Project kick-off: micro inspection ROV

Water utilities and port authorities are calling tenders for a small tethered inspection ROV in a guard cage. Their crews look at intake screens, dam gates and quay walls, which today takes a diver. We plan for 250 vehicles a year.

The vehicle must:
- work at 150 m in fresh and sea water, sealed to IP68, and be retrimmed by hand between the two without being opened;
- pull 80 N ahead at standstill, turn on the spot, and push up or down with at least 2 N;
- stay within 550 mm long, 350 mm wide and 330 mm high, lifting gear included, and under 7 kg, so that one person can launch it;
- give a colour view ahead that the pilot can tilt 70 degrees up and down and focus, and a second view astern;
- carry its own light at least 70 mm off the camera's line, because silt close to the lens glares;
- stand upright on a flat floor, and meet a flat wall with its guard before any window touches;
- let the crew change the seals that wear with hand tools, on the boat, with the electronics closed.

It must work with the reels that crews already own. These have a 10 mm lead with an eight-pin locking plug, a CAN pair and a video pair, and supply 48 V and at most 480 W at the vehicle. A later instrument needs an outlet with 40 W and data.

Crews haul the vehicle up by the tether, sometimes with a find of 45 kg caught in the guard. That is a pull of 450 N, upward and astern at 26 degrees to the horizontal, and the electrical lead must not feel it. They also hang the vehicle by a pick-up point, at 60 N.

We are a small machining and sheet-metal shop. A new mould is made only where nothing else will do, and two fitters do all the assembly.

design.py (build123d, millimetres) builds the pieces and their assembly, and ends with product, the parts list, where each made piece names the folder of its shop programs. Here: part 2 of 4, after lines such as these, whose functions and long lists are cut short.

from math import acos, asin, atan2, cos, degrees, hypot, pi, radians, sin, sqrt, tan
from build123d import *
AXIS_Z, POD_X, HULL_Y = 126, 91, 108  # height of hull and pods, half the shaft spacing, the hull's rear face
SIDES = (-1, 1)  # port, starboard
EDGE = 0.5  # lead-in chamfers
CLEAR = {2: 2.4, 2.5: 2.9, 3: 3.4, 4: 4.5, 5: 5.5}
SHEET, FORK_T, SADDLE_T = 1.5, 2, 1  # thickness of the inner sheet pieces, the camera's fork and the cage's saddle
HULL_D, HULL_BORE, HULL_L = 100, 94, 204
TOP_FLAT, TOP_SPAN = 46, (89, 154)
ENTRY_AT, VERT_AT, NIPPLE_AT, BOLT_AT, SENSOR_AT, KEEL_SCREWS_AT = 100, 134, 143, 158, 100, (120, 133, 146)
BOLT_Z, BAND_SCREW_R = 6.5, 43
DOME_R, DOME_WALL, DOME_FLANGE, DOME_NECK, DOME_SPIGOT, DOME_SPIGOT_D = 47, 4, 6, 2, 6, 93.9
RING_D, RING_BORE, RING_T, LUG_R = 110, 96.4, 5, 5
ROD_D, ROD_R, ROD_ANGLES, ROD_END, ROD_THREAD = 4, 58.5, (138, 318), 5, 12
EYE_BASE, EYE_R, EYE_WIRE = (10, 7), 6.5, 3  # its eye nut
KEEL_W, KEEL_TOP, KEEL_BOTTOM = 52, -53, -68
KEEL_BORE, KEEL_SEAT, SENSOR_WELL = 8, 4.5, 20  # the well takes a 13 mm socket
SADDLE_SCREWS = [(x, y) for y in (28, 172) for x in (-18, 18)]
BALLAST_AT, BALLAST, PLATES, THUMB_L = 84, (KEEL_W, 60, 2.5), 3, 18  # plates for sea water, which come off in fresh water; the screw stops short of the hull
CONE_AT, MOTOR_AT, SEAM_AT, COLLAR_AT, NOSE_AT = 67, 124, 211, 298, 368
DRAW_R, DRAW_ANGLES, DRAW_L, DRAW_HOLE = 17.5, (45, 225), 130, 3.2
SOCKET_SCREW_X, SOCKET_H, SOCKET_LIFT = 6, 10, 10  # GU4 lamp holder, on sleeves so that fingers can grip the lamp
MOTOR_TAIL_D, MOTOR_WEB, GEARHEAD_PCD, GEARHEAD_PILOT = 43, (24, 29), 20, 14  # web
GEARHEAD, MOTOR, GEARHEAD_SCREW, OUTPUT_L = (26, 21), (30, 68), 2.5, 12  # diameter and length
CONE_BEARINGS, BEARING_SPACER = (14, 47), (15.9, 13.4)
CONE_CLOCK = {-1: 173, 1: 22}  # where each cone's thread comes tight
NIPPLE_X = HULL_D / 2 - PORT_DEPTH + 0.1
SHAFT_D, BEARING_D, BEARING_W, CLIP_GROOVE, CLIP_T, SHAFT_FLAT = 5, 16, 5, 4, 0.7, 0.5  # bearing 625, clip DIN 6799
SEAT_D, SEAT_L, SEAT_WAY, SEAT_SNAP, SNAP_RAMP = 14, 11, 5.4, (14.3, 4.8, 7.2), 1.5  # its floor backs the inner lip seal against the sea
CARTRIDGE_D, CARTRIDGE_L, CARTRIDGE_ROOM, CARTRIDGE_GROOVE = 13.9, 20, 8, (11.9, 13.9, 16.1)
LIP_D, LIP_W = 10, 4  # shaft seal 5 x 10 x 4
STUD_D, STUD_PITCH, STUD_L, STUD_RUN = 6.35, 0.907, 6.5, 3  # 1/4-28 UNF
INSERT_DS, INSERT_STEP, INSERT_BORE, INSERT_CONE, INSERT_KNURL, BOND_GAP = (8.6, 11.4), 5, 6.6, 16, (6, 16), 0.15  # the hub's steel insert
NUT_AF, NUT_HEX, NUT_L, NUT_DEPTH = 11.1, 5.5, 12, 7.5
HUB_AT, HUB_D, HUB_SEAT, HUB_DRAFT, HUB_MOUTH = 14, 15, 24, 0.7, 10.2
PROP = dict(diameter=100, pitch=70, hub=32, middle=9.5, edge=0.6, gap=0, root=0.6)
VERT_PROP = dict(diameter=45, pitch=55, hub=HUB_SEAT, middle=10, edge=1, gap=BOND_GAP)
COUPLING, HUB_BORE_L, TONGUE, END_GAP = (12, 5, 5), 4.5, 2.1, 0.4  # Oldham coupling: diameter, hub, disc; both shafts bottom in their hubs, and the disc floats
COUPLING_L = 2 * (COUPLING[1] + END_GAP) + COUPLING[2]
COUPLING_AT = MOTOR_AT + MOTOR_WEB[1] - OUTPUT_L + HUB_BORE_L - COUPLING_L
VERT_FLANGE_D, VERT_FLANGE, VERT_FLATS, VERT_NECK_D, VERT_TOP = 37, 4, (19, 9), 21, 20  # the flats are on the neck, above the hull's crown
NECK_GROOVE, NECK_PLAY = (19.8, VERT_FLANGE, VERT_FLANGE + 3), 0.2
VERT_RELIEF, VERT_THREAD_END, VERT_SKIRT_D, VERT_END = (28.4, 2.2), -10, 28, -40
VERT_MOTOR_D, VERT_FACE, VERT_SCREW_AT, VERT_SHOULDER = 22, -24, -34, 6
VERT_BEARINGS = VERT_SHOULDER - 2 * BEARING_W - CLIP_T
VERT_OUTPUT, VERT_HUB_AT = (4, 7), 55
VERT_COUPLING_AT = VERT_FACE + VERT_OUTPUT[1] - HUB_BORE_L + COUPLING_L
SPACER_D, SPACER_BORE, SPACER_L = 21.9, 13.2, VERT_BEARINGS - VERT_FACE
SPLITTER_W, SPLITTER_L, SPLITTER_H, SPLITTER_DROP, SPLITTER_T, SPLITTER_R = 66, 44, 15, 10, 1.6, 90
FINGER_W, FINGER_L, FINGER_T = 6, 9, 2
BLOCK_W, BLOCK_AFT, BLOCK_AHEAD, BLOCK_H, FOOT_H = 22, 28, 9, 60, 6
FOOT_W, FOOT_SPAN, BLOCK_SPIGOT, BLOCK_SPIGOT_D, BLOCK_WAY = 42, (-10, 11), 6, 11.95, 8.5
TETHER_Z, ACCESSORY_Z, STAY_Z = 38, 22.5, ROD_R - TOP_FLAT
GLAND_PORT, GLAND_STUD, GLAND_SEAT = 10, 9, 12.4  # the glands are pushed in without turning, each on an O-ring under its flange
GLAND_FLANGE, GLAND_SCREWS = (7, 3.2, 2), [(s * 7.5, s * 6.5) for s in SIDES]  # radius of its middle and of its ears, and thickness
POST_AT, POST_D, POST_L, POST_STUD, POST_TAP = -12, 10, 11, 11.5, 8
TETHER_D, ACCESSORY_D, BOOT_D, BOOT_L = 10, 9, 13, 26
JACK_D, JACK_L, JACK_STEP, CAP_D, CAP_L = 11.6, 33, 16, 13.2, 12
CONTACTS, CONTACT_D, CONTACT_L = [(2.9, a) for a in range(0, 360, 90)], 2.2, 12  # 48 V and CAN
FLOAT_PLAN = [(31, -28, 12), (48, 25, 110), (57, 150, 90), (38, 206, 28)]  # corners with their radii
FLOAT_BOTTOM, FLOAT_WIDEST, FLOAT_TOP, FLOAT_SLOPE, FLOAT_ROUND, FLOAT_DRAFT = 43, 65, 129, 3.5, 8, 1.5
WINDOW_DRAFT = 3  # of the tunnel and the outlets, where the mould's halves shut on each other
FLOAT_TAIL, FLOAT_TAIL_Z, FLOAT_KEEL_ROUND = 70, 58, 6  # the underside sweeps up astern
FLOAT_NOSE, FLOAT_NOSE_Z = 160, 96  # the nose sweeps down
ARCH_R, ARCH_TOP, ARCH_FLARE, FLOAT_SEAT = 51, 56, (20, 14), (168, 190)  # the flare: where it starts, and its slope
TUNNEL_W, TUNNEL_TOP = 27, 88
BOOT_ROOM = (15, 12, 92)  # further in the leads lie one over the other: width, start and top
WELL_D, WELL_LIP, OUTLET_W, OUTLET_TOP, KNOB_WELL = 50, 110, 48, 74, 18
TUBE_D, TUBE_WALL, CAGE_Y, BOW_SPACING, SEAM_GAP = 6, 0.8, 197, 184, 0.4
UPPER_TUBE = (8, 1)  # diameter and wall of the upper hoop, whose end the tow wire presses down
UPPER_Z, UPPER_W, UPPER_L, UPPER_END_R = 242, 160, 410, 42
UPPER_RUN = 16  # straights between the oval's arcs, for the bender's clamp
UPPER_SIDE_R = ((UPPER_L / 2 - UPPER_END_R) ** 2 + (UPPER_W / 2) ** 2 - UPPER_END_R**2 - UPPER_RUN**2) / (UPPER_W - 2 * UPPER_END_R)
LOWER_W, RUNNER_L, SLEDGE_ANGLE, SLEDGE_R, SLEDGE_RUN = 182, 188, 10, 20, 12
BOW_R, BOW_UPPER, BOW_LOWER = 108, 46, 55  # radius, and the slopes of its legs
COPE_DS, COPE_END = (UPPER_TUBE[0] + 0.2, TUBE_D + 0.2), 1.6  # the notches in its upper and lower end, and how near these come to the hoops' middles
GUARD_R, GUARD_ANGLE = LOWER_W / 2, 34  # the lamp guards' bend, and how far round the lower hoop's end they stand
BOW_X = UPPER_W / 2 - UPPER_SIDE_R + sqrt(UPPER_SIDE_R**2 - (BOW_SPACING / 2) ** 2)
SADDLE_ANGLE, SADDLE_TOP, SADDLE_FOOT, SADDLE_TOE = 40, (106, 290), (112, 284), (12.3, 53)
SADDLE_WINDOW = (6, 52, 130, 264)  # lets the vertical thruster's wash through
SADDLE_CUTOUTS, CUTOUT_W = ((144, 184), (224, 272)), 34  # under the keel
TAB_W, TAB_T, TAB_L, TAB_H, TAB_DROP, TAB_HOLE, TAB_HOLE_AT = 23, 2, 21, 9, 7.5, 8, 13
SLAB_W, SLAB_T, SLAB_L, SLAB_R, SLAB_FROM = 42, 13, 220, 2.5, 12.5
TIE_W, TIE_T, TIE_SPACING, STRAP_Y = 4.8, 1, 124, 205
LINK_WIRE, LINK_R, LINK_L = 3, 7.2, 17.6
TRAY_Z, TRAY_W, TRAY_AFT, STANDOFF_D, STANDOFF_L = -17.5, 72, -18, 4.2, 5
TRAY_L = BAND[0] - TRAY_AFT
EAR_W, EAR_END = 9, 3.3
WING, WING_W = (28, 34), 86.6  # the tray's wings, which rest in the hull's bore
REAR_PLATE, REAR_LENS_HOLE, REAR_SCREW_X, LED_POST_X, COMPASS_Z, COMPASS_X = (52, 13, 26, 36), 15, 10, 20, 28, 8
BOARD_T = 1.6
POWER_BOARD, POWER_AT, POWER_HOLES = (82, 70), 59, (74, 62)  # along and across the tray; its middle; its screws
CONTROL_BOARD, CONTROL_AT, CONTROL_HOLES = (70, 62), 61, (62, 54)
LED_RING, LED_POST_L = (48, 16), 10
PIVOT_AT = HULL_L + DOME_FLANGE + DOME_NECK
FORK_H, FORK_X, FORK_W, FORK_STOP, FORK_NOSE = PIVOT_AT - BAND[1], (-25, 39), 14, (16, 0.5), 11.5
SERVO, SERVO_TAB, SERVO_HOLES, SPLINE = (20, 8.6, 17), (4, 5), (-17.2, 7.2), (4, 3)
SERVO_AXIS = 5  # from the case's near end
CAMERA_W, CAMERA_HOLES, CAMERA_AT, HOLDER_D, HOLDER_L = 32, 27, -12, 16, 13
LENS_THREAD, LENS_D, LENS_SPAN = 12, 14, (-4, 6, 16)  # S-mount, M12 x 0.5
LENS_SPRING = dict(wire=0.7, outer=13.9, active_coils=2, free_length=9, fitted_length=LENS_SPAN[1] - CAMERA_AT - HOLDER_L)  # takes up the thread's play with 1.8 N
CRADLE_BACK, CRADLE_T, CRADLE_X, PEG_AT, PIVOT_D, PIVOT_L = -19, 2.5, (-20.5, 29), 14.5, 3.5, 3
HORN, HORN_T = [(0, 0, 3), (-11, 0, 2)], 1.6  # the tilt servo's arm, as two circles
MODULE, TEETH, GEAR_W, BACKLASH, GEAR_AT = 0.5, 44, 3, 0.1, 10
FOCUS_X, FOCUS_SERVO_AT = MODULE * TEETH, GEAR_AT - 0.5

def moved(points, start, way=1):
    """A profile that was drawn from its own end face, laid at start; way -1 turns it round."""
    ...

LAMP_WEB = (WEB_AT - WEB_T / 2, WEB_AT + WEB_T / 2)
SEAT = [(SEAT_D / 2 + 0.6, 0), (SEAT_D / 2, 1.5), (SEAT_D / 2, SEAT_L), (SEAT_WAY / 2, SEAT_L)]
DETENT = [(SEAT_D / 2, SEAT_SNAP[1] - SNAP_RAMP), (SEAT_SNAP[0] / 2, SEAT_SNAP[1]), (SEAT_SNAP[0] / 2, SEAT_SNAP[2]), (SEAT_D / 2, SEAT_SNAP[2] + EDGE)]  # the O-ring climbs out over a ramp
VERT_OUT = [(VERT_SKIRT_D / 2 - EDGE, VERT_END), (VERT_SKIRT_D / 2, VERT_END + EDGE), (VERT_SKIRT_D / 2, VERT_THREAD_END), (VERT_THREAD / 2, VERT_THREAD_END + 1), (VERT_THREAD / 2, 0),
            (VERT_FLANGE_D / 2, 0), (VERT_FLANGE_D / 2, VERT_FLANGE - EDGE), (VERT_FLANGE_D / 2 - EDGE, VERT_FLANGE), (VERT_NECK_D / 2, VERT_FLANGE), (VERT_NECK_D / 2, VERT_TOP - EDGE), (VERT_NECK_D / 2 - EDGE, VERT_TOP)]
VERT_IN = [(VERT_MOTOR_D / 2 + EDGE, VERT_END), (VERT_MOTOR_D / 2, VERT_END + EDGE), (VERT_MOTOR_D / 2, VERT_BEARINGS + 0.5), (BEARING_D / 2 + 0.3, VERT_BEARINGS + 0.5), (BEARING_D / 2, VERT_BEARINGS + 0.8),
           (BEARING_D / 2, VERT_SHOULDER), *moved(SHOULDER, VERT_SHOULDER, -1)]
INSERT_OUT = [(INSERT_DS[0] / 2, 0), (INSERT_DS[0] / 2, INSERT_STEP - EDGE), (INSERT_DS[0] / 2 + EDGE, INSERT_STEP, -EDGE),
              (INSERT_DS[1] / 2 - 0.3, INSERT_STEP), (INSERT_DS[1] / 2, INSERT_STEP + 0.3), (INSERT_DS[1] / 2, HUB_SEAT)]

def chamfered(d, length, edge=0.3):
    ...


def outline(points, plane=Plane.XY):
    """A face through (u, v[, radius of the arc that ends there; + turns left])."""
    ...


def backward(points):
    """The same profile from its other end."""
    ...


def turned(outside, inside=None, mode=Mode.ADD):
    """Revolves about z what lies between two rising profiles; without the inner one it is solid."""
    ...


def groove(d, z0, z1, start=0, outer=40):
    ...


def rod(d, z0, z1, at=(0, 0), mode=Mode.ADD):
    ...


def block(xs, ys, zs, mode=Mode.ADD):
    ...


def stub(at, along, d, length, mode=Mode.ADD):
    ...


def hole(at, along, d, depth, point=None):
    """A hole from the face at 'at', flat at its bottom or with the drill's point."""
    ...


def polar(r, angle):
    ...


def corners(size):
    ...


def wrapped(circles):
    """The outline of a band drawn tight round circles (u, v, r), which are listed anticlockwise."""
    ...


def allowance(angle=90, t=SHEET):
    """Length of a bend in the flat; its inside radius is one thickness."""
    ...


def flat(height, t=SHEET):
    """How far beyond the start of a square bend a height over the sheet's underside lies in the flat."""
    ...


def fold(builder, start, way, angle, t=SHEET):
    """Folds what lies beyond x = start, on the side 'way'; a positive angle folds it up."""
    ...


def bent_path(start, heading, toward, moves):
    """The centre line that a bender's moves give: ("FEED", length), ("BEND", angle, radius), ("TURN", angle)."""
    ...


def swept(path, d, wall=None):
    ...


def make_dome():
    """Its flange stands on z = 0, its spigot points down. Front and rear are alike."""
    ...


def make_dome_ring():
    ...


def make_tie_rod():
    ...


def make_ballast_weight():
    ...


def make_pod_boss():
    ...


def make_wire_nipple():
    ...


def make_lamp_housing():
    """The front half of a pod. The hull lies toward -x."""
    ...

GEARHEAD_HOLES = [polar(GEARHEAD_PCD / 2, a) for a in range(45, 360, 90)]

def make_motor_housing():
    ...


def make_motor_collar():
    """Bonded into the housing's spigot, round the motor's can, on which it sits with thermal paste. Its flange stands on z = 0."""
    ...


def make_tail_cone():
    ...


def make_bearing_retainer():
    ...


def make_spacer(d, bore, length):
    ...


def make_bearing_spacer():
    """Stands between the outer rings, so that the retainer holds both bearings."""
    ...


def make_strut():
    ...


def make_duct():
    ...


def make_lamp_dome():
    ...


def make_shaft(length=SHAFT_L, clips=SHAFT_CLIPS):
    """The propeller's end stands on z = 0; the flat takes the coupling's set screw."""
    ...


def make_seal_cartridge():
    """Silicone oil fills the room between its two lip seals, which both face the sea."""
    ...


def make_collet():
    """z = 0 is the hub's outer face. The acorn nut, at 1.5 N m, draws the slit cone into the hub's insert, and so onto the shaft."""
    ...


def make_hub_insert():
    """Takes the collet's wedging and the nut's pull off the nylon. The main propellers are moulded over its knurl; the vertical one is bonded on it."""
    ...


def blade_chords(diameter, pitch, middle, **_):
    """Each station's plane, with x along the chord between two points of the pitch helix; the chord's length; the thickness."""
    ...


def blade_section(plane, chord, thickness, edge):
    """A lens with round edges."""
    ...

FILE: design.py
def make_propeller(diameter, pitch, hub, middle, edge, gap, root=0, hand=1):
    """Three skewed blades with cut tips, round the steel insert. The nut lies on z = 0."""
    with BuildPart() as blade:
        loft([blade_section(*station, edge) for station in blade_chords(diameter, pitch, middle)])
        rod(diameter, 0, hub, mode=Mode.INTERSECT)
    with BuildPart() as propeller:
        turned([(HUB_D / 2 - abs(z - middle) * tan(radians(HUB_DRAFT)), z) for z in (0, middle, hub)])
        with PolarLocations(0, 3):
            add(blade.part)
        if root:
            fillet(propeller.edges(Select.NEW), root)
        turned([(r + gap, *rest) for r, *rest in INSERT_OUT], mode=Mode.SUBTRACT)
        if hub > HUB_SEAT:
            turned([(HUB_MOUTH / 2, HUB_SEAT), (HUB_MOUTH / 2 + 0.2, hub)], mode=Mode.SUBTRACT)
        if hand < 0:
            mirror(about=Plane.XZ, mode=Mode.REPLACE)
    return propeller.part


def make_starboard_propeller():
    return make_propeller(**PROP)


def make_port_propeller():
    return make_propeller(**PROP, hand=-1)


def make_vertical_propeller():
    return make_propeller(**VERT_PROP)


VERT_DETENT = moved(DETENT, VERT_TOP, -1)


def make_thruster_housing():
    """Screws into the top of the hull, with threadlocker; the thread's relief takes its O-ring."""
    with BuildPart() as housing:
        turned(VERT_OUT, VERT_IN + moved(SEAT, VERT_TOP, -1))
        groove(VERT_RELIEF[0], -VERT_RELIEF[1], 0)
        groove(*NECK_GROOVE)
        turned(VERT_DETENT, mode=Mode.SUBTRACT)
        for s in SIDES:
            block((s * VERT_FLATS[0] / 2, s * VERT_NECK_D), (-VERT_NECK_D, VERT_NECK_D), (VERT_FLATS[1], VERT_TOP), Mode.SUBTRACT)
        hole((-VERT_SKIRT_D / 2, 0, VERT_SCREW_AT), (1, 0, 0), 3, VERT_SKIRT_D)
    return housing.part


def make_motor_spacer():
    return make_spacer(SPACER_D, SPACER_BORE, SPACER_L)


def make_flow_splitter():
    """A ridge that parts the vertical wash, and sends it down both sides of the hull at 48 degrees. It stands on the housing's flange; two fingers snap into the neck's groove, and let go at a pull of about 40 N."""
    with BuildPart() as splitter:
        w, top, low = SPLITTER_W / 2, SPLITTER_H, -SPLITTER_DROP
        roof = [(-w, low), (0, top - 2, -SPLITTER_R), (w, low, -SPLITTER_R), (w + 1.2, low + SPLITTER_T - 0.5), (0, top, SPLITTER_R), (-w - 1.2, low + SPLITTER_T - 0.5, SPLITTER_R)]
        extrude(outline(roof, Plane.XZ), SPLITTER_L / 2, both=True)
        bore, barb = VERT_NECK_D / 2 + NECK_PLAY, NECK_GROOVE[0] / 2 + NECK_PLAY
        rod(2 * (bore + FINGER_T), 0, top + 0.5)
        turned([(bore, 0), (barb, 1.3), (barb, 2.2), (bore, 3.2), (bore, top + 0.5)], mode=Mode.SUBTRACT)
        for s in SIDES:
            block((s * FINGER_W / 2, s * (FINGER_W / 2 + 1)), (-VERT_NECK_D, VERT_NECK_D), (0, FINGER_L), Mode.SUBTRACT)
            add(Solid.make_cylinder(bore, FINGER_L).split(Plane((s * FINGER_W / 2, 0, 0), z_dir=(s, 0, 0))), mode=Mode.SUBTRACT)
    return splitter.part


# ---------------------------------------------------------------- floats

def float_top(y):
    return FLOAT_TOP - (y - FLOAT_PLAN[0][1]) * tan(radians(FLOAT_SLOPE))


def rim(faces):
    """The edges round a patch of faces."""
    edges = [edge for face in faces for edge in face.edges()]
    return [edge for edge in edges if sum(edge.is_same(other) for other in edges) == 1]


def float_plan():
    """The float's outline where it is widest, and where its mould parts."""
    with BuildSketch(Plane.XY.offset(FLOAT_WIDEST)) as plan:
        points = [(x, y) for x, y, _ in FLOAT_PLAN]
        Polygon(*points, *[(-x, y) for x, y in points[::-1]], align=None)
        for x, y, r in FLOAT_PLAN:
            fillet([v for v in plan.vertices() if abs(abs(v.X) - x) + abs(v.Y - y) < 1e-6], r)
    return plan.sketch


def float_body():
    """The float's skin, on the hull's axis and stations."""
    plan = float_plan()
    with BuildSketch(Plane.YZ) as side:
        with BuildLine():
            stern, stem = FLOAT_PLAN[0][1] - 1, FLOAT_PLAN[-1][1] + 4
            deck = Line((stern, float_top(stern)), (FLOAT_NOSE, float_top(FLOAT_NOSE)))
            nose = TangentArc(deck @ 1, (stem, FLOAT_NOSE_Z), tangent=deck % 1)
            Polyline(nose @ 1, (stem, FLOAT_BOTTOM), (FLOAT_TAIL, FLOAT_BOTTOM))
            tail = TangentArc((FLOAT_TAIL, FLOAT_BOTTOM), (stern, FLOAT_TAIL_Z), tangent=(-1, 0))
            Line(tail @ 1, deck @ 0)
        make_face()
    with BuildPart() as body:
        extrude(plan, FLOAT_TOP - FLOAT_WIDEST + 2, taper=FLOAT_DRAFT)
        extrude(plan, FLOAT_BOTTOM - FLOAT_WIDEST - 2, taper=FLOAT_DRAFT)
        extrude(side.sketch, 100, both=True, mode=Mode.INTERSECT)
        under = lambda face: face.normal_at().Z < -0.5
        fillet(rim([face for face in body.faces() if face.normal_at().Z > 0.5]), FLOAT_ROUND)
        fillet(rim(body.faces().filter_by(under)), FLOAT_KEEL_ROUND)
    return body.part


FLOAT_SCREW_AT, FLOAT_SCREW_Z = ENTRY_AT + POST_AT, TOP_FLAT + BLOCK_H + POST_L


def float_hollows():
    """What opens downward: the arch over the hull, the lead tunnel, the block's pocket, the thruster's well and its outlets."""
    def trench(xs, ys, top, draft=FLOAT_DRAFT):
        with BuildPart() as room:
            with BuildSketch(Plane.XY.offset(top)):
                with Locations((sum(xs) / 2, sum(ys) / 2)):
                    RectangleRounded(xs[1] - xs[0], ys[1] - ys[0], 3)
            extrude(amount=FLOAT_BOTTOM - 3 - top, taper=-draft)
        return room.part
    with BuildPart() as hollows:
        stern, flare = FLOAT_PLAN[0][1] - 5, radians(ARCH_FLARE[1])
        for y0, y1, z in ((stern, ARCH_FLARE[0], ARCH_TOP - ARCH_R), (ARCH_FLARE[0], FLOAT_SEAT[0], 0), (FLOAT_SEAT[1], 220, ARCH_TOP - ARCH_R)):
            stub((0, y0, z), (0, 1, 0), 2 * ARCH_R, y1 - y0)
        stub((0, ARCH_FLARE[0], ARCH_TOP - ARCH_R - 2), (0, -cos(flare), sin(flare)), 2 * ARCH_R - 1, 80)
        stub((0, FLOAT_SEAT[0], 0), (0, 1, 0), HULL_D, FLOAT_SEAT[1] - FLOAT_SEAT[0])
        add(trench((1 - TUNNEL_W / 2, TUNNEL_W / 2 - 1), (stern, BOOT_ROOM[1] + 6), TUNNEL_TOP, WINDOW_DRAFT))
        add(trench((-BOOT_ROOM[0] / 2, BOOT_ROOM[0] / 2), (BOOT_ROOM[1], ENTRY_AT - BLOCK_AFT), BOOT_ROOM[2]))
        add(trench((-BLOCK_W / 2 - 1, BLOCK_W / 2 + 1), (ENTRY_AT - BLOCK_AFT - 6, ENTRY_AT + BLOCK_AHEAD + 6), TOP_FLAT + BLOCK_H))
        add(trench((-FOOT_W / 2 - 1, FOOT_W / 2 + 1), (ENTRY_AT + FOOT_SPAN[0] - 1, ENTRY_AT + FOOT_SPAN[1] + 5), ARCH_TOP + 2))
        add(trench((-70, 70), (VERT_AT - OUTLET_W / 2 + 1, VERT_AT + OUTLET_W / 2 - 1), OUTLET_TOP, WINDOW_DRAFT))
        add(Solid.make_cone(WELL_D / 2 + 1.5, WELL_D / 2, WELL_LIP - FLOAT_BOTTOM, Plane((0, VERT_AT, FLOAT_BOTTOM))))
        add(Solid.make_cone(POST_D / 2 + 0.6, POST_D / 2 + 0.2, POST_L + 2, Plane((0, FLOAT_SCREW_AT, FLOAT_SCREW_Z - POST_L - 2))))
    return hollows.part


def float_dimples():
    """What opens upward: the well's bell mouth and the screw's recess."""
    mouth = Solid.revolve(outline([(0, WELL_LIP), (WELL_D / 2, WELL_LIP), (WELL_D / 2 + 9, WELL_LIP + 15, -19.5), (0, WELL_LIP + 15)], Plane.XZ), 360, Axis.Z)
    return [mouth.translate((0, VERT_AT, 0)), Solid.make_cone(KNOB_WELL / 2, KNOB_WELL / 2 + 0.6, 15, Plane((0, FLOAT_SCREW_AT, FLOAT_SCREW_Z)))]


def make_main_float():
    skin, hollows = float_body(), float_hollows()
    with BuildPart() as main_float:
        add(skin)
        add(hollows, mode=Mode.SUBTRACT)
        add(float_dimples(), mode=Mode.SUBTRACT)
    return main_float.part


def make_side_float():
    with BuildPart() as slab:
        with BuildSketch():
            RectangleRounded(SLAB_W, SLAB_T, SLAB_R)
        extrude(amount=SLAB_L / 2, both=True)
    return slab.part


# ---------------------------------------------------------------- cage

_side_arc = degrees(atan2(UPPER_L / 2 - UPPER_END_R, UPPER_SIDE_R - UPPER_W / 2) - atan2(UPPER_RUN, UPPER_SIDE_R - UPPER_END_R))
_oval_end = [("FEED", UPPER_RUN), ("BEND", 180 - 2 * _side_arc, UPPER_END_R), ("FEED", UPPER_RUN)]
# The oval's butt weld lies amidships, to starboard
UPPER_HOOP = dict(start=(UPPER_W / 2, 0, 0), heading=(0, 1, 0), toward=(-1, 0, 0),
                  moves=[("BEND", _side_arc, UPPER_SIDE_R), *_oval_end, ("BEND", 2 * _side_arc, UPPER_SIDE_R), *_oval_end, ("BEND", _side_arc - degrees(SEAM_GAP / UPPER_SIDE_R), UPPER_SIDE_R)])
_sledge = [("BEND", SLEDGE_ANGLE, SLEDGE_R), ("FEED", SLEDGE_RUN), ("TURN", -90), ("BEND", 180, LOWER_W / 2), ("TURN", -90), ("FEED", SLEDGE_RUN), ("TURN", 180), ("BEND", SLEDGE_ANGLE, SLEDGE_R)]
LOWER_HOOP = dict(start=(LOWER_W / 2, 0, 0), heading=(0, 1, 0), toward=(0, 0, 1),
                  moves=[("FEED", RUNNER_L / 2), *_sledge, ("FEED", RUNNER_L), *_sledge, ("FEED", RUNNER_L / 2 - SEAM_GAP)])
# A bow's two legs, from the hoops' middles to where they would meet
_down, _up = Vector(*polar(1, -BOW_UPPER)), Vector(*polar(1, BOW_LOWER))
_sweep = 180 - BOW_UPPER - BOW_LOWER


def bow_path(upper, lower, r):
    """From the upper hoop's middle (x, z) to the lower one's: two legs, and a bend where they would meet."""
    span = Vector(*lower) - Vector(*upper)
    legs = [span.cross(v).Z / _down.cross(_up).Z - r * tan(radians(_sweep) / 2) - COPE_END for v in (_up, _down)]
    return dict(start=(upper[0] + _down.X * COPE_END, 0, upper[1] + _down.Y * COPE_END), heading=(_down.X, 0, _down.Y), toward=(_down.Y, 0, -_down.X),
                moves=[("FEED", legs[0]), ("BEND", _sweep, r), ("FEED", legs[1])])


BOW_SKEW = degrees(asin(BOW_SPACING / 2 / UPPER_SIDE_R))  # the oval crosses a bow this far off square
BOW = bow_path((BOW_X, UPPER_Z), (LOWER_W / 2, TUBE_D / 2), BOW_R)
# The lamp guards stand where the lower hoop's end has risen and turned inward
_tilt, _round = radians(SLEDGE_ANGLE), radians(GUARD_ANGLE)
_rise = SLEDGE_RUN + LOWER_W / 2 * sin(_round)
GUARD_Y = RUNNER_L / 2 + SLEDGE_R * sin(_tilt) + _rise * cos(_tilt)  # from the cage's middle
GUARD_SKEW = degrees(asin(GUARD_Y / UPPER_SIDE_R))
GUARD_TOP = (UPPER_W / 2 - UPPER_SIDE_R * (1 - cos(radians(GUARD_SKEW))), UPPER_Z)
GUARD_FOOT = (LOWER_W / 2 * cos(_round), TUBE_D / 2 + SLEDGE_R * (1 - cos(_tilt)) + _rise * sin(_tilt))
GUARD = bow_path(GUARD_TOP, GUARD_FOOT, GUARD_R)


def make_cage_tube(path, d=TUBE_D, wall=TUBE_WALL):
    with BuildPart() as tube:
        swept(bent_path(**path), d, wall)
    return tube.part


def make_upper_hoop():
    return make_cage_tube(UPPER_HOOP, *UPPER_TUBE)


def make_lower_hoop():
    return make_cage_tube(LOWER_HOOP)


def bow_copes(hand):
    """The hoops' middles and directions at a bow's two ends."""
    return [(Vector(BOW_X, 0, UPPER_Z), Vector(*polar(1, 90 - hand * BOW_SKEW))), (Vector(LOWER_W / 2, 0, TUBE_D / 2), Vector(0, 1, 0))]


def make_coped_tube(path, copes):
    with BuildPart() as tube:
        swept(bent_path(**path), TUBE_D, TUBE_WALL)
        for (at, along), d in zip(copes, COPE_DS):
            hole(at - along * 5, along, d, 10)
    return tube.part


def make_bow(hand=1):
    return make_coped_tube(BOW, bow_copes(hand))


def make_mirrored_bow():
    return make_bow(-1)


def guard_copes(hand):
    """The hoops' middles and directions at a lamp guard's two ends."""
    return [(Vector(GUARD_TOP[0], 0, GUARD_TOP[1]), Vector(*polar(1, 90 - hand * GUARD_SKEW))),
            (Vector(GUARD_FOOT[0], 0, GUARD_FOOT[1]), Vector(hand * sin(_round), cos(_round) * cos(_tilt), -hand * cos(_round) * sin(_tilt)))]


def make_lamp_guard(hand=1):
    """Meets a wall before the lamp dome does, and leaves the dome's way off free."""
    return make_coped_tube(GUARD, guard_copes(hand))


def make_mirrored_lamp_guard():
    return make_lamp_guard(-1)


SADDLE_Z = AXIS_Z + KEEL_BOTTOM - SADDLE_T
_slope = radians(SADDLE_ANGLE)
SADDLE_EDGE = KEEL_W / 2 + allowance(SADDLE_ANGLE, SADDLE_T) + (LOWER_W - KEEL_W) / 2 * cos(_slope) + (SADDLE_Z - SADDLE_T - TUBE_D / 2) * sin(_slope) - TUBE_D / 2


def saddle_blank():
    """Its flanks run down to the lower hoop, and follow it round astern."""
    root = KEEL_W / 2 + allowance(SADDLE_ANGLE, SADDLE_T)
    flank = [(root, SADDLE_TOP[0]), (SADDLE_EDGE - SADDLE_TOE[0], SADDLE_TOE[1]), (SADDLE_EDGE, SADDLE_FOOT[0], 148), (SADDLE_EDGE, SADDLE_FOOT[1]), (root, SADDLE_TOP[1])]
    with BuildSketch() as sheet:
        add(outline(flank + [(-x, y, *(-r for r in arc)) for x, y, *arc in backward(flank)]))
        with Locations(*[(s * (root + sum(SADDLE_WINDOW[:2]) / 2), sum(SADDLE_WINDOW[2:]) / 2) for s in SIDES]):
            RectangleRounded(SADDLE_WINDOW[1] - SADDLE_WINDOW[0], SADDLE_WINDOW[3] - SADDLE_WINDOW[2], 12, mode=Mode.SUBTRACT)
        for y0, y1 in SADDLE_CUTOUTS:
            with Locations((0, (y0 + y1) / 2)):
                RectangleRounded(CUTOUT_W, y1 - y0, 6, mode=Mode.SUBTRACT)
        for d, places in ((CLEAR[4], SADDLE_SCREWS), (CLEAR[5], [(0, BALLAST_AT)]), (SENSOR_WELL, [(0, SENSOR_AT)])):
            with Locations(*[(x, HULL_Y + y) for x, y in places]):
                Circle(d / 2, mode=Mode.SUBTRACT)
    return sheet.sketch


SADDLE_BENDS = [(s * KEEL_W / 2, s, -SADDLE_ANGLE) for s in SIDES]
TAB_BENDS = [(-2 * TAB_T, 1, 90)]


def make_folded(blank, bends, t=SHEET):
    with BuildPart() as sheet:
        extrude(blank, t, dir=(0, 0, 1))
        for bend in bends:
            fold(sheet, *bend, t)
    return sheet.part


def make_saddle():
    return make_folded(saddle_blank(), SADDLE_BENDS, SADDLE_T)


def tab_blank():
    with BuildSketch() as tab:
        add(outline([(-TAB_L, -TAB_W / 2), (flat(TAB_H, TAB_T) - 2 * TAB_T, -TAB_W / 2), (flat(TAB_H, TAB_T) - 2 * TAB_T, TAB_W / 2), (-TAB_L, TAB_W / 2)]))
        fillet(tab.vertices().group_by(Axis.X)[0], 4)
        with Locations((-TAB_HOLE_AT, 0)):
            Circle(TAB_HOLE / 2, mode=Mode.SUBTRACT)
    return tab.sketch


def make_tow_tab():
    """Its upright's outer face, on x = 0, is welded to the upper hoop."""
    return make_folded(tab_blank(), TAB_BENDS, TAB_T)


# ---------------------------------------------------------------- chassis, cameras and boards

CHASSIS_BENDS = [(2 * SHEET, -1, 90), (TRAY_L - 2 * SHEET, 1, 90)]
POWER_POSTS = [(POWER_AT + x, y) for x, y in corners(POWER_HOLES)]
CONTROL_POSTS = [(CONTROL_AT + x, y) for x, y in corners(CONTROL_HOLES)]


def chassis_blank():
    """A tray along x. Its rear plate carries camera, LED ring and compass; its front ears are screwed to the hull's band."""
    aft = lambda z: 2 * SHEET - flat(z - TRAY_Z)
    ahead = lambda z: TRAY_L - 2 * SHEET + flat(z - TRAY_Z)
    plate_w, plate_top, mast_w, mast_top = REAR_PLATE
    ear = BAND_SCREW_R + EAR_END
    half = [(aft(mast_top), mast_w / 2), (aft(plate_top + 6), mast_w / 2), (aft(plate_top), plate_w / 2), (14, plate_w / 2), (17, TRAY_W / 2),
            (WING[0] - 5, TRAY_W / 2), *((x, WING_W / 2) for x in WING), (WING[1] + 5, TRAY_W / 2), (ahead(-EAR_W / 2 - 4), TRAY_W / 2), (ahead(-EAR_W / 2), ear), (ahead(EAR_W / 2), ear), (ahead(EAR_W / 2), TRAY_W / 2 - 2), (ahead(-EAR_W), TRAY_W / 2 - 10)]
    with BuildSketch() as sheet:
        add(outline([(x, -y) for x, y in half] + half[::-1]))
        for d, places in ((STANDOFF_D, POWER_POSTS + CONTROL_POSTS + [(aft(0), s * LED_POST_X) for s in SIDES]), (REAR_LENS_HOLE, [(aft(0), 0)]), (CLEAR[2], [(aft(0), s * REAR_SCREW_X) for s in SIDES]),
                          (CLEAR[3], [(ahead(0), s * BAND_SCREW_R) for s in SIDES] + [(aft(COMPASS_Z), s * COMPASS_X) for s in SIDES])):
            with Locations(*places):
                Circle(d / 2, mode=Mode.SUBTRACT)
    return sheet.sketch


def make_chassis():
    return make_folded(chassis_blank(), CHASSIS_BENDS)


FORK_BENDS = [(FORK_X[0] + 2 * FORK_T, -1, 90), (FORK_X[1] - 2 * FORK_T, 1, 90)]
FORK_TAPS = [((FORK_X[0], 0, FORK_H + z), (1, 0, 0)) for z in SERVO_HOLES]


def fork_blank():
    """A cross on the hull's band. The port arm holds the tilt servo, and its shoulders are the cradle's hard stops."""
    port = lambda h: FORK_BENDS[0][0] - flat(FORK_H + h, FORK_T)
    pivot = FORK_BENDS[1][0] + flat(FORK_H, FORK_T)
    w, stop, back = FORK_W / 2, *FORK_STOP
    nose = sqrt(FORK_NOSE**2 - back**2)
    with BuildSketch() as sheet:
        add(outline([(port(-back), -stop), (port(-12), -stop), (port(-30), -w), (pivot, -w), (pivot, w, w), (port(-30), w), (port(-12), stop), (port(-back), stop), (port(-back), nose), (port(FORK_NOSE), 0, FORK_NOSE), (port(-back), -nose, FORK_NOSE)]))
        RectangleRounded(FORK_W, 2 * (BAND_SCREW_R + EAR_END), 4.5)
        with Locations((port(SERVO_AXIS - SERVO[0] / 2), 0)):
            Rectangle(SERVO[0] + 0.4, SERVO[1] + 0.4, mode=Mode.SUBTRACT)
        with Locations((pivot, 0)):
            Circle(PIVOT_D / 2 + 0.12, mode=Mode.SUBTRACT)
        with Locations(*[(0, s * BAND_SCREW_R) for s in SIDES]):
            Circle(CLEAR[3] / 2, mode=Mode.SUBTRACT)
    return sheet.sketch


def make_camera_fork():
    folded = make_folded(fork_blank(), FORK_BENDS, FORK_T)
    with BuildPart() as fork:
        add(folded)
        for at, along in FORK_TAPS:
            hole(at, along, 2, FORK_T)
    return fork.part

CRADLE_END = FORK_X[1] - (FORK_T + PIVOT_L) / 2
CRADLE_WINDOWS = [((-8, 8), (-6, 6)), ((FOCUS_X - 3.5, FOCUS_X + 3.5), (-8, 0))]  # for the plugs of camera and servo


def make_camera_cradle():
    """Tilts about x; the lens looks along y."""
    face, half = CRADLE_BACK + CRADLE_T, CAMERA_W / 2
    with BuildPart() as cradle:
        block(CRADLE_X, (CRADLE_BACK, face), (-half, half))
        for x, t, nose in ((CRADLE_X[0], 3, PEG_AT), (CRADLE_X[1] - CRADLE_T, CRADLE_T, 0)):
            extrude(outline(wrapped([(CRADLE_BACK + 2, 12, 2), (CRADLE_BACK + 2, -12, 2), (nose, 0, 4.5)]), Plane.YZ.offset(x)), t, dir=(1, 0, 0))
        stub((CRADLE_X[1], 0, 0), (1, 0, 0), 9, CRADLE_END - CRADLE_X[1])
        stub((CRADLE_X[0], PEG_AT, 0), (-1, 0, 0), 3, CRADLE_X[0] - FORK_X[0])
        for x, z in corners((CAMERA_HOLES, CAMERA_HOLES)):
            stub((x, face, z), (0, 1, 0), 4.6, CAMERA_AT - face)
            hole((x, CAMERA_AT, z), (0, -1, 0), 1.7, CAMERA_AT - CRADLE_BACK)
        for z, way in zip(SERVO_HOLES, SIDES):
            block((FOCUS_X - 4, CRADLE_X[1]), (CRADLE_BACK, FOCUS_SERVO_AT - SERVO_TAB[1]), (z - way * 2, z + way * 2.8))
            hole((FOCUS_X, FOCUS_SERVO_AT - SERVO_TAB[1], z), (0, -1, 0), 1.7, 7)
        for xs, zs in CRADLE_WINDOWS:
            block(xs, (CRADLE_BACK, face), zs, Mode.SUBTRACT)
        extrude(outline(wrapped([(y, z, r + BOND_GAP) for y, z, r in HORN]), Plane.YZ.offset(CRADLE_X[0])), HORN_T, dir=(1, 0, 0), mode=Mode.SUBTRACT)
        hole((CRADLE_END, 0, 0), (-1, 0, 0), 1.7, CRADLE_END - CRADLE_X[1] + CRADLE_T)
    return cradle.part


def gear_outline():
    """Involute teeth of 20 degrees; a tooth stands on +x."""
    pitch_r, involute = MODULE * TEETH / 2, lambda a: tan(a) - a
    base, root, tip = pitch_r * cos(radians(20)), pitch_r - 1.25 * MODULE, pitch_r + MODULE
    half = lambda r: degrees((pi * MODULE / 2 - BACKLASH) / (2 * pitch_r) + involute(radians(20)) - involute(acos(base / r)))
    radii, edges = (root, pitch_r, tip), []
    for k in range(TEETH):
        a = 360 * k / TEETH
        edges += [Edge.make_three_point_arc(*[polar(r, a - half(r)) for r in radii]), Edge.make_line(polar(tip, a - half(tip)), polar(tip, a + half(tip))),
                  Edge.make_three_point_arc(*[polar(r, a + half(r)) for r in radii[::-1]]), Edge.make_line(polar(root, a + half(root)), polar(root, a + 360 / TEETH - half(root)))]
    return Face(Wire(edges))


GEAR_BORES = dict(ring=LENS_D - 0.09, pinion=SPLINE[0] - 0.09)  # pressed on the lens's knurled barrel and on the servo's spline


def make_gear(bore):
    with BuildPart() as gear:
        extrude(gear_outline(), GEAR_W, dir=(0, 0, 1))
        rod(bore, 0, GEAR_W, mode=Mode.SUBTRACT)
    return gear.part


def make_focus_ring():
    return make_gear(GEAR_BORES["ring"])


def make_focus_pinion():
    return make_gear(GEAR_BORES["pinion"])


def make_lens_spring():
    """As it sits, between the camera's holder and the lens's barrel."""
    return make_tube(LENS_SPRING["outer"], LENS_SPRING["outer"] - 2 * LENS_SPRING["wire"], LENS_SPRING["fitted_length"])


def make_board(size, holes):
    with BuildPart() as board:
        with BuildSketch():
            RectangleRounded(*size, 2)
            with Locations(*corners(holes)):
                Circle(1.6, mode=Mode.SUBTRACT)
        extrude(amount=BOARD_T)
    return board.part


def make_power_board():
    return make_board(POWER_BOARD, POWER_HOLES)


def make_control_board():
    return make_board(CONTROL_BOARD, CONTROL_HOLES)


def make_led_ring():
    with BuildPart() as board:
        rod(LED_RING[0], 0, BOARD_T)
        rod(LED_RING[1], 0, BOARD_T, mode=Mode.SUBTRACT)
        for s in SIDES:
            rod(3.2, 0, BOARD_T, (s * LED_POST_X, 0), Mode.SUBTRACT)
    return board.part


# ---------------------------------------------------------------- bought parts

def hexagon(across, z0, z1, mode=Mode.ADD):
    extrude(outline([polar(across / sqrt(3), a) for a in range(0, 360, 60)], Plane.XY.offset(z0)), z1 - z0, dir=(0, 0, 1), mode=mode)


def make_tube(d, bore, length):
    """Washers, spacers, standoffs and bearing rings."""
    with BuildPart() as tube:
        rod(d, 0, length)
        rod(bore, 0, length, mode=Mode.SUBTRACT)
    return tube.part


def make_cap_screw(size, length):  # ISO 4762
    head, key = {2: (3.8, 1.5), 2.5: (4.5, 2), 3: (5.5, 2.5), 4: (7, 3), 5: (8.5, 4)}[size]
    with BuildPart() as screw:
        turned([(0.38 * size, -length), (size / 2, 0.12 * size - length), (size / 2, 0), (head / 2, 0), (head / 2, 0.9 * size), (head / 2 - 0.1 * size, size)])
        hexagon(key, 0.45 * size, size, Mode.SUBTRACT)
    return screw.part


def make_button_screw(size, length):  # ISO 7380
    head, key = {3: (5.7, 2), 4: (7.6, 2.5), 5: (9.5, 3)}[size]
    with BuildPart() as screw:
        turned([(0.38 * size, -length), (size / 2, 0.12 * size - length), (size / 2, 0), (head / 2, 0), (head / 2, 0.08 * size), (0.39 * size, 0.55 * size, size)])
        hexagon(key, 0.22 * size, size, Mode.SUBTRACT)
    return screw.part


def make_set_screw(size, length):  # ISO 4026
    with BuildPart() as screw:
        turned([(0.38 * size, -length), (size / 2, 0.12 * size - length), (size / 2, 0)])
        hexagon(size / 2, -size / 2, 0, Mode.SUBTRACT)
    return screw.part


def make_tapping_screw(length):  # 2.2, pan head
    with BuildPart() as screw:
        turned([(0.2, -length), (1.1, 1.76 - length), (1.1, 0), (2.1, 0), (2.1, 0.9), (1.4, 1.8)])
    return screw.part


def make_thumb_screw():  # DIN 653 M5
    with BuildPart() as screw:
        turned([(1.9, -THUMB_L), (2.5, 0.6 - THUMB_L), (2.5, 0), (9.5, 0), (10, 0.5), (10, 3.5), (9.5, 4)])
    return screw.part


def make_draw_rod():  # M3 studding
    with BuildPart() as studding:
        turned([(1.14, -DRAW_L), (1.5, 0.36 - DRAW_L), (1.5, 0)])
    return studding.part


def make_nut(size, across, height):  # ISO 4032
    with BuildPart() as nut:
        hexagon(across, 0, height)
        turned([(across / 2, 0), (0.58 * across, 0.35), (0.58 * across, height - 0.35), (across / 2, height)], mode=Mode.INTERSECT)
        rod(size, 0, height, mode=Mode.SUBTRACT)
    return nut.part


def make_acorn_nut(size, across, hex_l, length, depth):
    crown = 0.46 * across
    with BuildPart() as nut:
        hexagon(across, 0, hex_l)
        turned([(across / 2, 0), (0.58 * across, 0.5), (0.58 * across, hex_l - 0.5), (across / 2, hex_l)], mode=Mode.INTERSECT)
        turned([(crown, hex_l), (crown, length - crown), (0, length, crown)])
        rod(size, 0, depth, mode=Mode.SUBTRACT)
    return nut.part


def make_o_ring(bore, cord):
    with BuildPart() as ring:
        Torus((bore + cord) / 2, cord / 2)
    return ring.part


def make_e_clip():  # DIN 6799 4
    with BuildPart() as clip:
        rod(9, 0, CLIP_T)
        rod(CLIP_GROOVE, 0, CLIP_T, mode=Mode.SUBTRACT)
        block((0, 5), (-1.7, 1.7), (0, CLIP_T), Mode.SUBTRACT)
    return clip.part


def make_lip_seal():
    with BuildPart() as seal:
        turned([(LIP_D / 2, 0), (LIP_D / 2, LIP_W)], [(3.6, 0), (3.6, 1), (SHAFT_D / 2, 1), (SHAFT_D / 2, 1.6), (2.9, LIP_W)])
    return seal.part


def make_gearmotor(head, motor, pilot, shaft, holes=()):
    """The case: its mounting face is z = 0, and the output points to +z."""
    end = -head[1] - motor[1]
    with BuildPart() as case:
        turned([(motor[0] / 2 - 1, end), (motor[0] / 2, end + 1), (motor[0] / 2, -head[1]), (head[0] / 2, -head[1]), (head[0] / 2, 0), (pilot / 2 - 0.01, 0), (pilot / 2 - 0.01, 1.5)])
        rod(shaft + 0.06, -10, 1.5, mode=Mode.SUBTRACT)
        for at in holes:
            rod(GEARHEAD_SCREW, -6, 0, at, Mode.SUBTRACT)
        for s in SIDES:
            block((s * motor[0] / 4, s * (motor[0] / 4 + 0.5)), (-1.4, 1.4), (end - 2.5, end))
    return case.part


def make_gearmotor_output(d, length):
    with BuildPart() as output:
        turned([(d / 2, -9.9), (d / 2, length - 0.3), (d / 2 - 0.3, length)])
        block((d / 2 - SHAFT_FLAT, d), (-d, d), (2.5, length), Mode.SUBTRACT)
    return output.part


def make_coupling_hub(bore):
    """Half of an Oldham coupling: its tongue points to +z, its set screw to +x."""
    d, length, _ = COUPLING
    with BuildPart() as hub:
        rod(d, 0, length + TONGUE)
        for s in SIDES:
            block((-d, d), (s * d / 8, s * d), (length, length + TONGUE), Mode.SUBTRACT)
        rod(bore, 0, HUB_BORE_L, mode=Mode.SUBTRACT)
        hole((0, 0, length / 2), (1, 0, 0), 3, d)
    return hub.part


def make_coupling_disc():
    """Its slots grip the tongues without backlash, so it stays on one hub while the other is offered up."""
    d, _, length = COUPLING
    with BuildPart() as disc:
        rod(d, 0, length)
        block((-d, d), (-d / 8, d / 8), (0, TONGUE), Mode.SUBTRACT)
        block((-d / 8, d / 8), (-d, d), (length - TONGUE, length), Mode.SUBTRACT)
    return disc.part


def make_lamp_holder():
    with BuildPart() as holder:
        rod(17, 0, SOCKET_H)
        for s in SIDES:
            rod(CLEAR[2.5], 0, SOCKET_H, (s * SOCKET_SCREW_X, 0), Mode.SUBTRACT)
            rod(4.8, 5, SOCKET_H, (s * SOCKET_SCREW_X, 0), Mode.SUBTRACT)
            rod(1, SOCKET_H - 7, SOCKET_H, (0, 2 * s), Mode.SUBTRACT)
    return holder.part


def make_lamp():  # MR11 with GU4 pins
    with BuildPart() as lamp:
        turned([(5, 0), (5.5, 12), (16.5, 32, 34), (17.5, 32), (17.5, 34)])
        turned([(4, 14), (15, 34, 32)], mode=Mode.SUBTRACT)
        rod(6, 13, 26)
        for s in SIDES:
            rod(1, -6, 0, (0, 2 * s))
    return lamp.part


def make_servo():
    """The case: its top is z = 0, and the output stands on the origin."""
    length, width, height = SERVO
    with BuildPart() as case:
        block((SERVO_AXIS - length, SERVO_AXIS), (-width / 2, width / 2), (-height, 0))
        block((SERVO_HOLES[0] - 2, SERVO_HOLES[1] + 2), (-width / 2, width / 2), (-SERVO_TAB[1], -SERVO_TAB[0]))
        for x in SERVO_HOLES:
            rod(2.3, -SERVO_TAB[1], -SERVO_TAB[0], (x, 0), Mode.SUBTRACT)
        rod(SPLINE[0] + 0.06, -4, 0, mode=Mode.SUBTRACT)
    return case.part


def make_servo_output(horn=False):
    with BuildPart() as output:
        turned(moved(chamfered(SPLINE[0], 3.9 + (2 if horn else SPLINE[1])), -3.9))
        if horn:
            extrude(outline(wrapped(HORN), Plane.XY.offset(0.5)), HORN_T, dir=(0, 0, 1))
    return output.part


def make_front_camera():
    """A board camera: its board stands on z = 0."""
    with BuildPart() as camera:
        block(*[(-CAMERA_W / 2, CAMERA_W / 2)] * 2, (0, BOARD_T))
        block((-10, 10), (-10, 10), (-3, 0))
        rod(HOLDER_D, BOARD_T, HOLDER_L)
        rod(LENS_THREAD, 4, HOLDER_L, mode=Mode.SUBTRACT)
        for at in corners((CAMERA_HOLES, CAMERA_HOLES)):
            rod(2.4, 0, BOARD_T, at, Mode.SUBTRACT)
    return camera.part


def make_lens():
    z0, z1, z2 = LENS_SPAN
    with BuildPart() as lens:
        turned([(LENS_THREAD / 2, z0), (LENS_THREAD / 2, z1), (LENS_D / 2, z1), (LENS_D / 2, z2 - 0.3), (LENS_D / 2 - 0.3, z2), (5, z2), (0, z2 + 1.5, 9)])
    return lens.part


def make_rear_camera():
    """A cased camera: its front face is z = 0."""
    with BuildPart() as camera:
        block((-13, 13), (-11, 11), (-13, 0))
        turned([(7, 0), (7, 15), (5, 15), (0, 16.5, 9)])
        for s in SIDES:
            rod(2, -5, 0, (s * REAR_SCREW_X, 0), Mode.SUBTRACT)
    return camera.part


def make_compass():
    with BuildPart() as compass:
        block((-12, 12), (-7, 7), (0, BOARD_T))
        block((-3.5, 3.5), (-3.5, 3.5), (BOARD_T, 3.5))
        for s in SIDES:
            rod(3.2, 0, BOARD_T, (s * COMPASS_X, 0), Mode.SUBTRACT)
    return compass.part


def make_compass_post():
    """A nylon snap-in support: z = 0 lies on the sheet."""
    with BuildPart() as post:
        turned([(1.2, -SHEET - 2.5), (2.05, -SHEET), (1.55, -SHEET), (1.55, 0), (2.8, 0), (2.8, 6), (1.5, 6), (1.5, 6 + BOARD_T), (1.95, 6 + BOARD_T), (1.1, 8.5 + BOARD_T)])
    return post.part


def make_box(size):
    with BuildPart() as box:
        Box(*size, align=(Align.CENTER, Align.CENTER, Align.MIN))
    return box.part


def make_depth_sensor():
    """Its head bears on z = 0; the water reaches the diaphragm through the head."""
    with BuildPart() as sensor:
        hexagon(13, 0, 7)
        turned([(4.3, -15), (4.3, -11), (5, -10.3), (5, -2.2), (4.2, -2.2), (4.2, 0), (7.4, 0), (7.4, 1.5)])
        rod(3, 2, 7, mode=Mode.SUBTRACT)
    return sensor.part


def make_lead_gland(d):
    """A flanged bulkhead fitting with a lead's boot moulded on: its flange bears on z = 0, and its stud takes an O-ring."""
    middle, ear, t = GLAND_FLANGE
    with BuildPart() as gland:
        turned([(GLAND_PORT / 2 - 0.5, -GLAND_STUD), (GLAND_PORT / 2 - 0.03, EDGE - GLAND_STUD), (GLAND_PORT / 2 - 0.03, 0), (BOOT_D / 2, 0), (BOOT_D / 2, 6), (d / 2 + 0.8, BOOT_L)])
        for at in GLAND_SCREWS:
            extrude(outline(wrapped([(0, 0, middle), (*at, ear)])), t, dir=(0, 0, 1))
            rod(CLEAR[3], 0, t, at, Mode.SUBTRACT)
    return gland.part


def make_accessory_socket():
    """A rubber wet-mate socket, moulded on its lead, which enters at z = 0."""
    with BuildPart() as jack:
        turned([(ACCESSORY_D / 2 + 0.3, 0), (JACK_D / 2 - 0.5, JACK_STEP), (JACK_D / 2, JACK_STEP), (JACK_D / 2, JACK_L)])
        for r, a in CONTACTS:
            rod(CONTACT_D - 0.2, JACK_L - CONTACT_L - 1, JACK_L, polar(r, a), Mode.SUBTRACT)
    return jack.part


def make_blanking_cap():
    """The socket's dummy plug: its pins are 0.2 thicker than the rubber bores, which seal on them. Its face is z = 0."""
    with BuildPart() as cap:
        turned([(JACK_D / 2, 0), (JACK_D / 2, CAP_L - 5), (CAP_D / 2, CAP_L - 4), (CAP_D / 2, CAP_L - 1), (CAP_D / 2 - 1, CAP_L)])
        for r, a in CONTACTS:
            rod(CONTACT_D, -CONTACT_L, 0, polar(r, a))
    return cap.part


EYE_AT = EYE_BASE[1] + EYE_R + EYE_WIRE / 2 - 1


def make_wire_eye():
    """An eye nut: it stands on z = 0, and its ring lies in the yz plane."""
    with BuildPart() as eye:
        turned([(EYE_BASE[0] / 2, 0), (EYE_BASE[0] / 2, EYE_BASE[1] - 2), (EYE_BASE[0] / 2 - 1, EYE_BASE[1] + 1)])
        with Locations(Plane.YZ * Pos(0, EYE_AT)):
            Torus(EYE_R, EYE_WIRE / 2)
        rod(ROD_D, 0, EYE_BASE[1], mode=Mode.SUBTRACT)
    return eye.part


def make_tether_plug():
    """Eight pins under a locking sleeve; the lead enters at z = 0."""
    with BuildPart() as plug:
        turned([(5.6, 0), (8, 12), (8, 14), (10.5, 14), (11, 14.5), (11, 42), (9.7, 43), (9.7, 65), (9.2, 65.5)])
        rod(16, 55, 66, mode=Mode.SUBTRACT)
        for a in range(0, 360, 45):
            rod(1.6, 55, 64, polar(5, a))
    return plug.part


def make_quick_link():
    """Lies in the xz plane, with its lower bend round the origin and its nut on -x."""
    with BuildPart() as link:
        for z, way in ((0, -1), (LINK_L, 1)):
            revolve(Face(Wire.make_circle(LINK_WIRE / 2, Plane((LINK_R, 0, z)))), Axis((0, 0, z), (0, -way, 0)), 180)
        for s in SIDES:
            rod(LINK_WIRE, 0, LINK_L, (s * LINK_R, 0))
        extrude(outline([(x - LINK_R, y) for x, y in (polar(3.3, a) for a in range(30, 390, 60))], Plane.XY.offset(3)), LINK_L - 4, dir=(0, 0, 1))
    return link.part


def on_leg(s, n):
    """A place beside the bows' upper legs: s down along them from the hoop, n out from them."""
    return BOW_X + s * _down.X - n * _down.Y, UPPER_Z + s * _down.Y + n * _down.X


def hoop_x(y):
    return UPPER_W / 2 - UPPER_SIDE_R + sqrt(UPPER_SIDE_R**2 - (y - CAGE_Y) ** 2)


def make_float_tie():
    """Drawn tight round a pair of side floats and the upper hoop; x outboard, y up."""
    n, s0, s1 = TUBE_D / 2 + SLAB_T - SLAB_R, SLAB_FROM + SLAB_R, SLAB_FROM + SLAB_W - SLAB_R
    hoop = hoop_x(CAGE_Y + TIE_SPACING / 2)
    round_them = [(hoop, UPPER_Z, UPPER_TUBE[0] / 2 + 0.45), *[(*on_leg(s, side * n), SLAB_R - 0.15) for s, side in ((s0, -1), (s1, -1), (s1, 1), (s0, 1))]]
    with BuildPart() as tie:
        extrude(outline(wrapped([(x, z, r + TIE_T) for x, z, r in round_them])), TIE_W / 2, both=True)
        block((hoop - 2, hoop + 4), (UPPER_Z + 4, UPPER_Z + 10), (-3.8, 3.8))
        extrude(outline(wrapped(round_them)), TIE_W, both=True, mode=Mode.SUBTRACT)
    return tie.part


def make_cross_strap():
    """Chained cable ties over the main float: they go round the hoop on each side and hang down inside it."""
    x, z, r = hoop_x(STRAP_Y), UPPER_Z, UPPER_TUBE[0] / 2 + TIE_T / 2 + 0.1
    deck = AXIS_Z + float_top(STRAP_Y - HULL_Y - TIE_W / 2) + TIE_T / 2
    with BuildPart() as strap:
        with BuildSketch():
            with BuildLine():
                FilletPolyline((-4, deck), (20, deck), (x - 14, z + 11), (x + r * 1.78, z + 1.4), (x - 15.5, z - 21), (x - 15.5, z - 54), radius=r)
            trace(line_width=TIE_T)
        extrude(amount=TIE_W / 2, both=True)
        block((x - 21.5, x - 9.5), (z - 47, z - 41), (-4.5, 4.5))
        mirror(about=Plane.YZ)
        block((-5, 5), (deck, deck + 7.5), (-4.5, 4.5))
    return strap.part


def place(at, along=(0, 0, 1), across=None):
    """Stands a piece at a point, with its z along one direction and its x along another."""
    return Plane(origin=at, z_dir=along, x_dir=across).location


HULL = Pos(0, HULL_Y, AXIS_Z)
AHEAD, ASTERN = Rot(-90, 0, 0), Rot(90, 0, 0)  # a turned piece's axis points ahead, or astern
FLIP = Rot(180, 0, 0)
POD = {s: Pos(s * POD_X, 0, AXIS_Z) * AHEAD for s in SIDES}
CONE = {s: POD[s] * Rot(0, 0, CONE_CLOCK[s]) * Pos(0, 0, CONE_AT) for s in SIDES}
LAMP = {s: POD[s] * Rot(0, 0, 90 - 90 * s) * Pos(0, 0, SEAM_AT) for s in SIDES}
HOLDERS = [LAMP[s] * Pos(0, 0, LAMP_WEB[1] + SOCKET_LIFT) for s in SIDES]
VERT = HULL * Pos(0, VERT_AT, TOP_FLAT)
ENTRY = HULL * Pos(0, ENTRY_AT, TOP_FLAT)
TRAY = HULL * Pos(0, TRAY_AFT, TRAY_Z) * Rot(0, 0, 90)
REAR = HULL * Pos(0, TRAY_AFT, 0) * ASTERN
PIVOT = HULL * Pos(0, PIVOT_AT, 0)
ENDS = [HULL * ASTERN, HULL * Pos(0, HULL_L, 0) * AHEAD]
RINGS = [HULL * Pos(0, y, 0) * ASTERN for y in (-DOME_FLANGE, HULL_L + DOME_FLANGE + RING_T)]
# The three shaft lines, each from its hub's outer face toward its motor
LINES = [*(POD[s] * Pos(0, 0, HUB_AT) for s in SIDES), VERT * Pos(0, 0, VERT_HUB_AT) * FLIP]
CARTRIDGES = [*(POD[s] * Pos(0, 0, CONE_AT + SEAT_L - CARTRIDGE_L) for s in SIDES), VERT * Pos(0, 0, VERT_TOP - SEAT_L + CARTRIDGE_L) * FLIP]
BEARINGS = [*(POD[s] * Pos(0, 0, CONE_AT + z) for s in SIDES for z in (CONE_BEARINGS[0], CONE_BEARINGS[1] - BEARING_W)), *(VERT * Pos(0, 0, z) for z in (VERT_SHOULDER - BEARING_W, VERT_BEARINGS))]
SHAFT_HUBS = [*(POD[s] * Pos(0, 0, COUPLING_AT) for s in SIDES), VERT * Pos(0, 0, VERT_COUPLING_AT) * FLIP]
MOTOR_HUBS = [at * Pos(0, 0, COUPLING_L) * Rot(0, 0, 90) * FLIP for at in SHAFT_HUBS]
GEARHEADS = [*(POD[s] * Pos(0, 0, MOTOR_AT + MOTOR_WEB[1]) * Rot(0, 0, 90) * FLIP for s in SIDES), VERT * Pos(0, 0, VERT_FACE) * Rot(0, 0, -90)]
NIPPLES = [HULL * place((s * NIPPLE_X, NIPPLE_AT, 0), (s, 0, 0)) for s in SIDES]
SERVOS = [PIVOT * place((FORK_X[0] + SERVO_TAB[0], 0, 0), (1, 0, 0), (0, 1, 0)), PIVOT * place((FOCUS_X, FOCUS_SERVO_AT, 0), (0, 1, 0), (0, 0, 1))]
POWER = TRAY * Pos(POWER_AT, 0, STANDOFF_L)
CONTROL = TRAY * Pos(CONTROL_AT, 0, SHEET - STANDOFF_L) * FLIP
CAGE = {s: Pos(0, CAGE_Y, 0) * Rot(0, 0, 90 - 90 * s) for s in SIDES}
TAB = Pos(0, CAGE_Y - UPPER_L / 2 - UPPER_TUBE[0] / 2, UPPER_Z - TAB_DROP)
LINK = TAB * Pos(LINK_R, -TAB_HOLE_AT, TAB_T) * Rot(0, 35, 0)
TOP_LINK = Pos((LINK * Pos(0, 0, LINK_L)).position + Vector(0, 3.3, LINK_R + 2.4)) * Rot(0, 0, 90) * Rot(0, 65, 0)
EYE = HULL * Pos(0, -DOME_FLANGE - RING_T, ROD_R) * ASTERN
GLANDS = [ENTRY * Pos(0, -BLOCK_AFT, z) * ASTERN for z in (TETHER_Z, ACCESSORY_Z)]
PLUG = place((4, 16, 11), (-0.5, 0.866, 0))
JACK = place((6.8, 65, 173), (0.4, -0.59, -0.7))

if __name__ == "__main__":
    dome, dome_ring, tie_rod, ballast, boss, nipple = make_dome(), make_dome_ring(), make_tie_rod(), make_ballast_weight(), make_pod_boss(), make_wire_nipple()
    lamp_housing, motor_housing, cone, retainer, strut, duct, lamp_dome = make_lamp_housing(), make_motor_housing(), make_tail_cone(), make_bearing_retainer(), make_strut(), make_duct(), make_lamp_dome()
    shaft, cartridge, collet, bow, mirrored_bow, slab, tie, link = make_shaft(), make_seal_cartridge(), make_collet(), make_bow(), make_mirrored_bow(), make_side_float(), make_float_tie(), make_quick_link()
    gearmotor, output = make_gearmotor(GEARHEAD, MOTOR, GEARHEAD_PILOT, SHAFT_D, GEARHEAD_HOLES), make_gearmotor_output(SHAFT_D, OUTPUT_L)
    inner_ring, outer_ring, clip, lip_seal = make_tube(8.5, SHAFT_D, BEARING_W), make_tube(BEARING_D, 8.6, BEARING_W), make_e_clip(), make_lip_seal()
    hub, disc, holder, lamp = make_coupling_hub(SHAFT_D), make_coupling_disc(), make_lamp_holder(), make_lamp()
    servo, compass_post, insert, bearing_spacer = make_servo(), make_compass_post(), make_hub_insert(), make_bearing_spacer()
    prop_nut, rod_nut, thumb_screw = make_acorn_nut(STUD_D, NUT_AF, NUT_HEX, NUT_L, NUT_DEPTH), make_acorn_nut(4, 7, 3.2, 8, 4.8), make_thumb_screw()
    washer, small_washer, standoff, led_post = make_tube(9, 4.3, 0.8), make_tube(7, 3.2, 0.5), make_tube(STANDOFF_D, 3, STANDOFF_L), make_tube(STANDOFF_D, 3, LED_POST_L)
    collar, draw_rod, draw_nut, sleeve, large_washer = make_motor_collar(), make_draw_rod(), make_nut(3, 5.5, 2.4), make_tube(4.5, 2.7, SOCKET_LIFT), make_tube(9, 3.2, 0.8)
    dome_seal, pod_seal, cone_seal, nipple_seal = make_o_ring(94, 2), make_o_ring(48.5, 2), make_o_ring(35.5, 1.5), make_o_ring(9.5, 1.5)
    cartridge_seal, gland_seal = make_o_ring(11.5, 1.5), make_o_ring(GLAND_PORT, 1.5)
    m5x30, m4x70, m3x20, m3x12, m3x10, m3x6 = (make_cap_screw(*size) for size in ((5, 30), (4, 70), (3, 20), (3, 12), (3, 10), (3, 6)))
    m25x20, m25x10, m25x6, m2x5, m2x3 = (make_cap_screw(*size) for size in ((2.5, 20), (2.5, 10), (2.5, 6), (2, 5), (2, 3)))
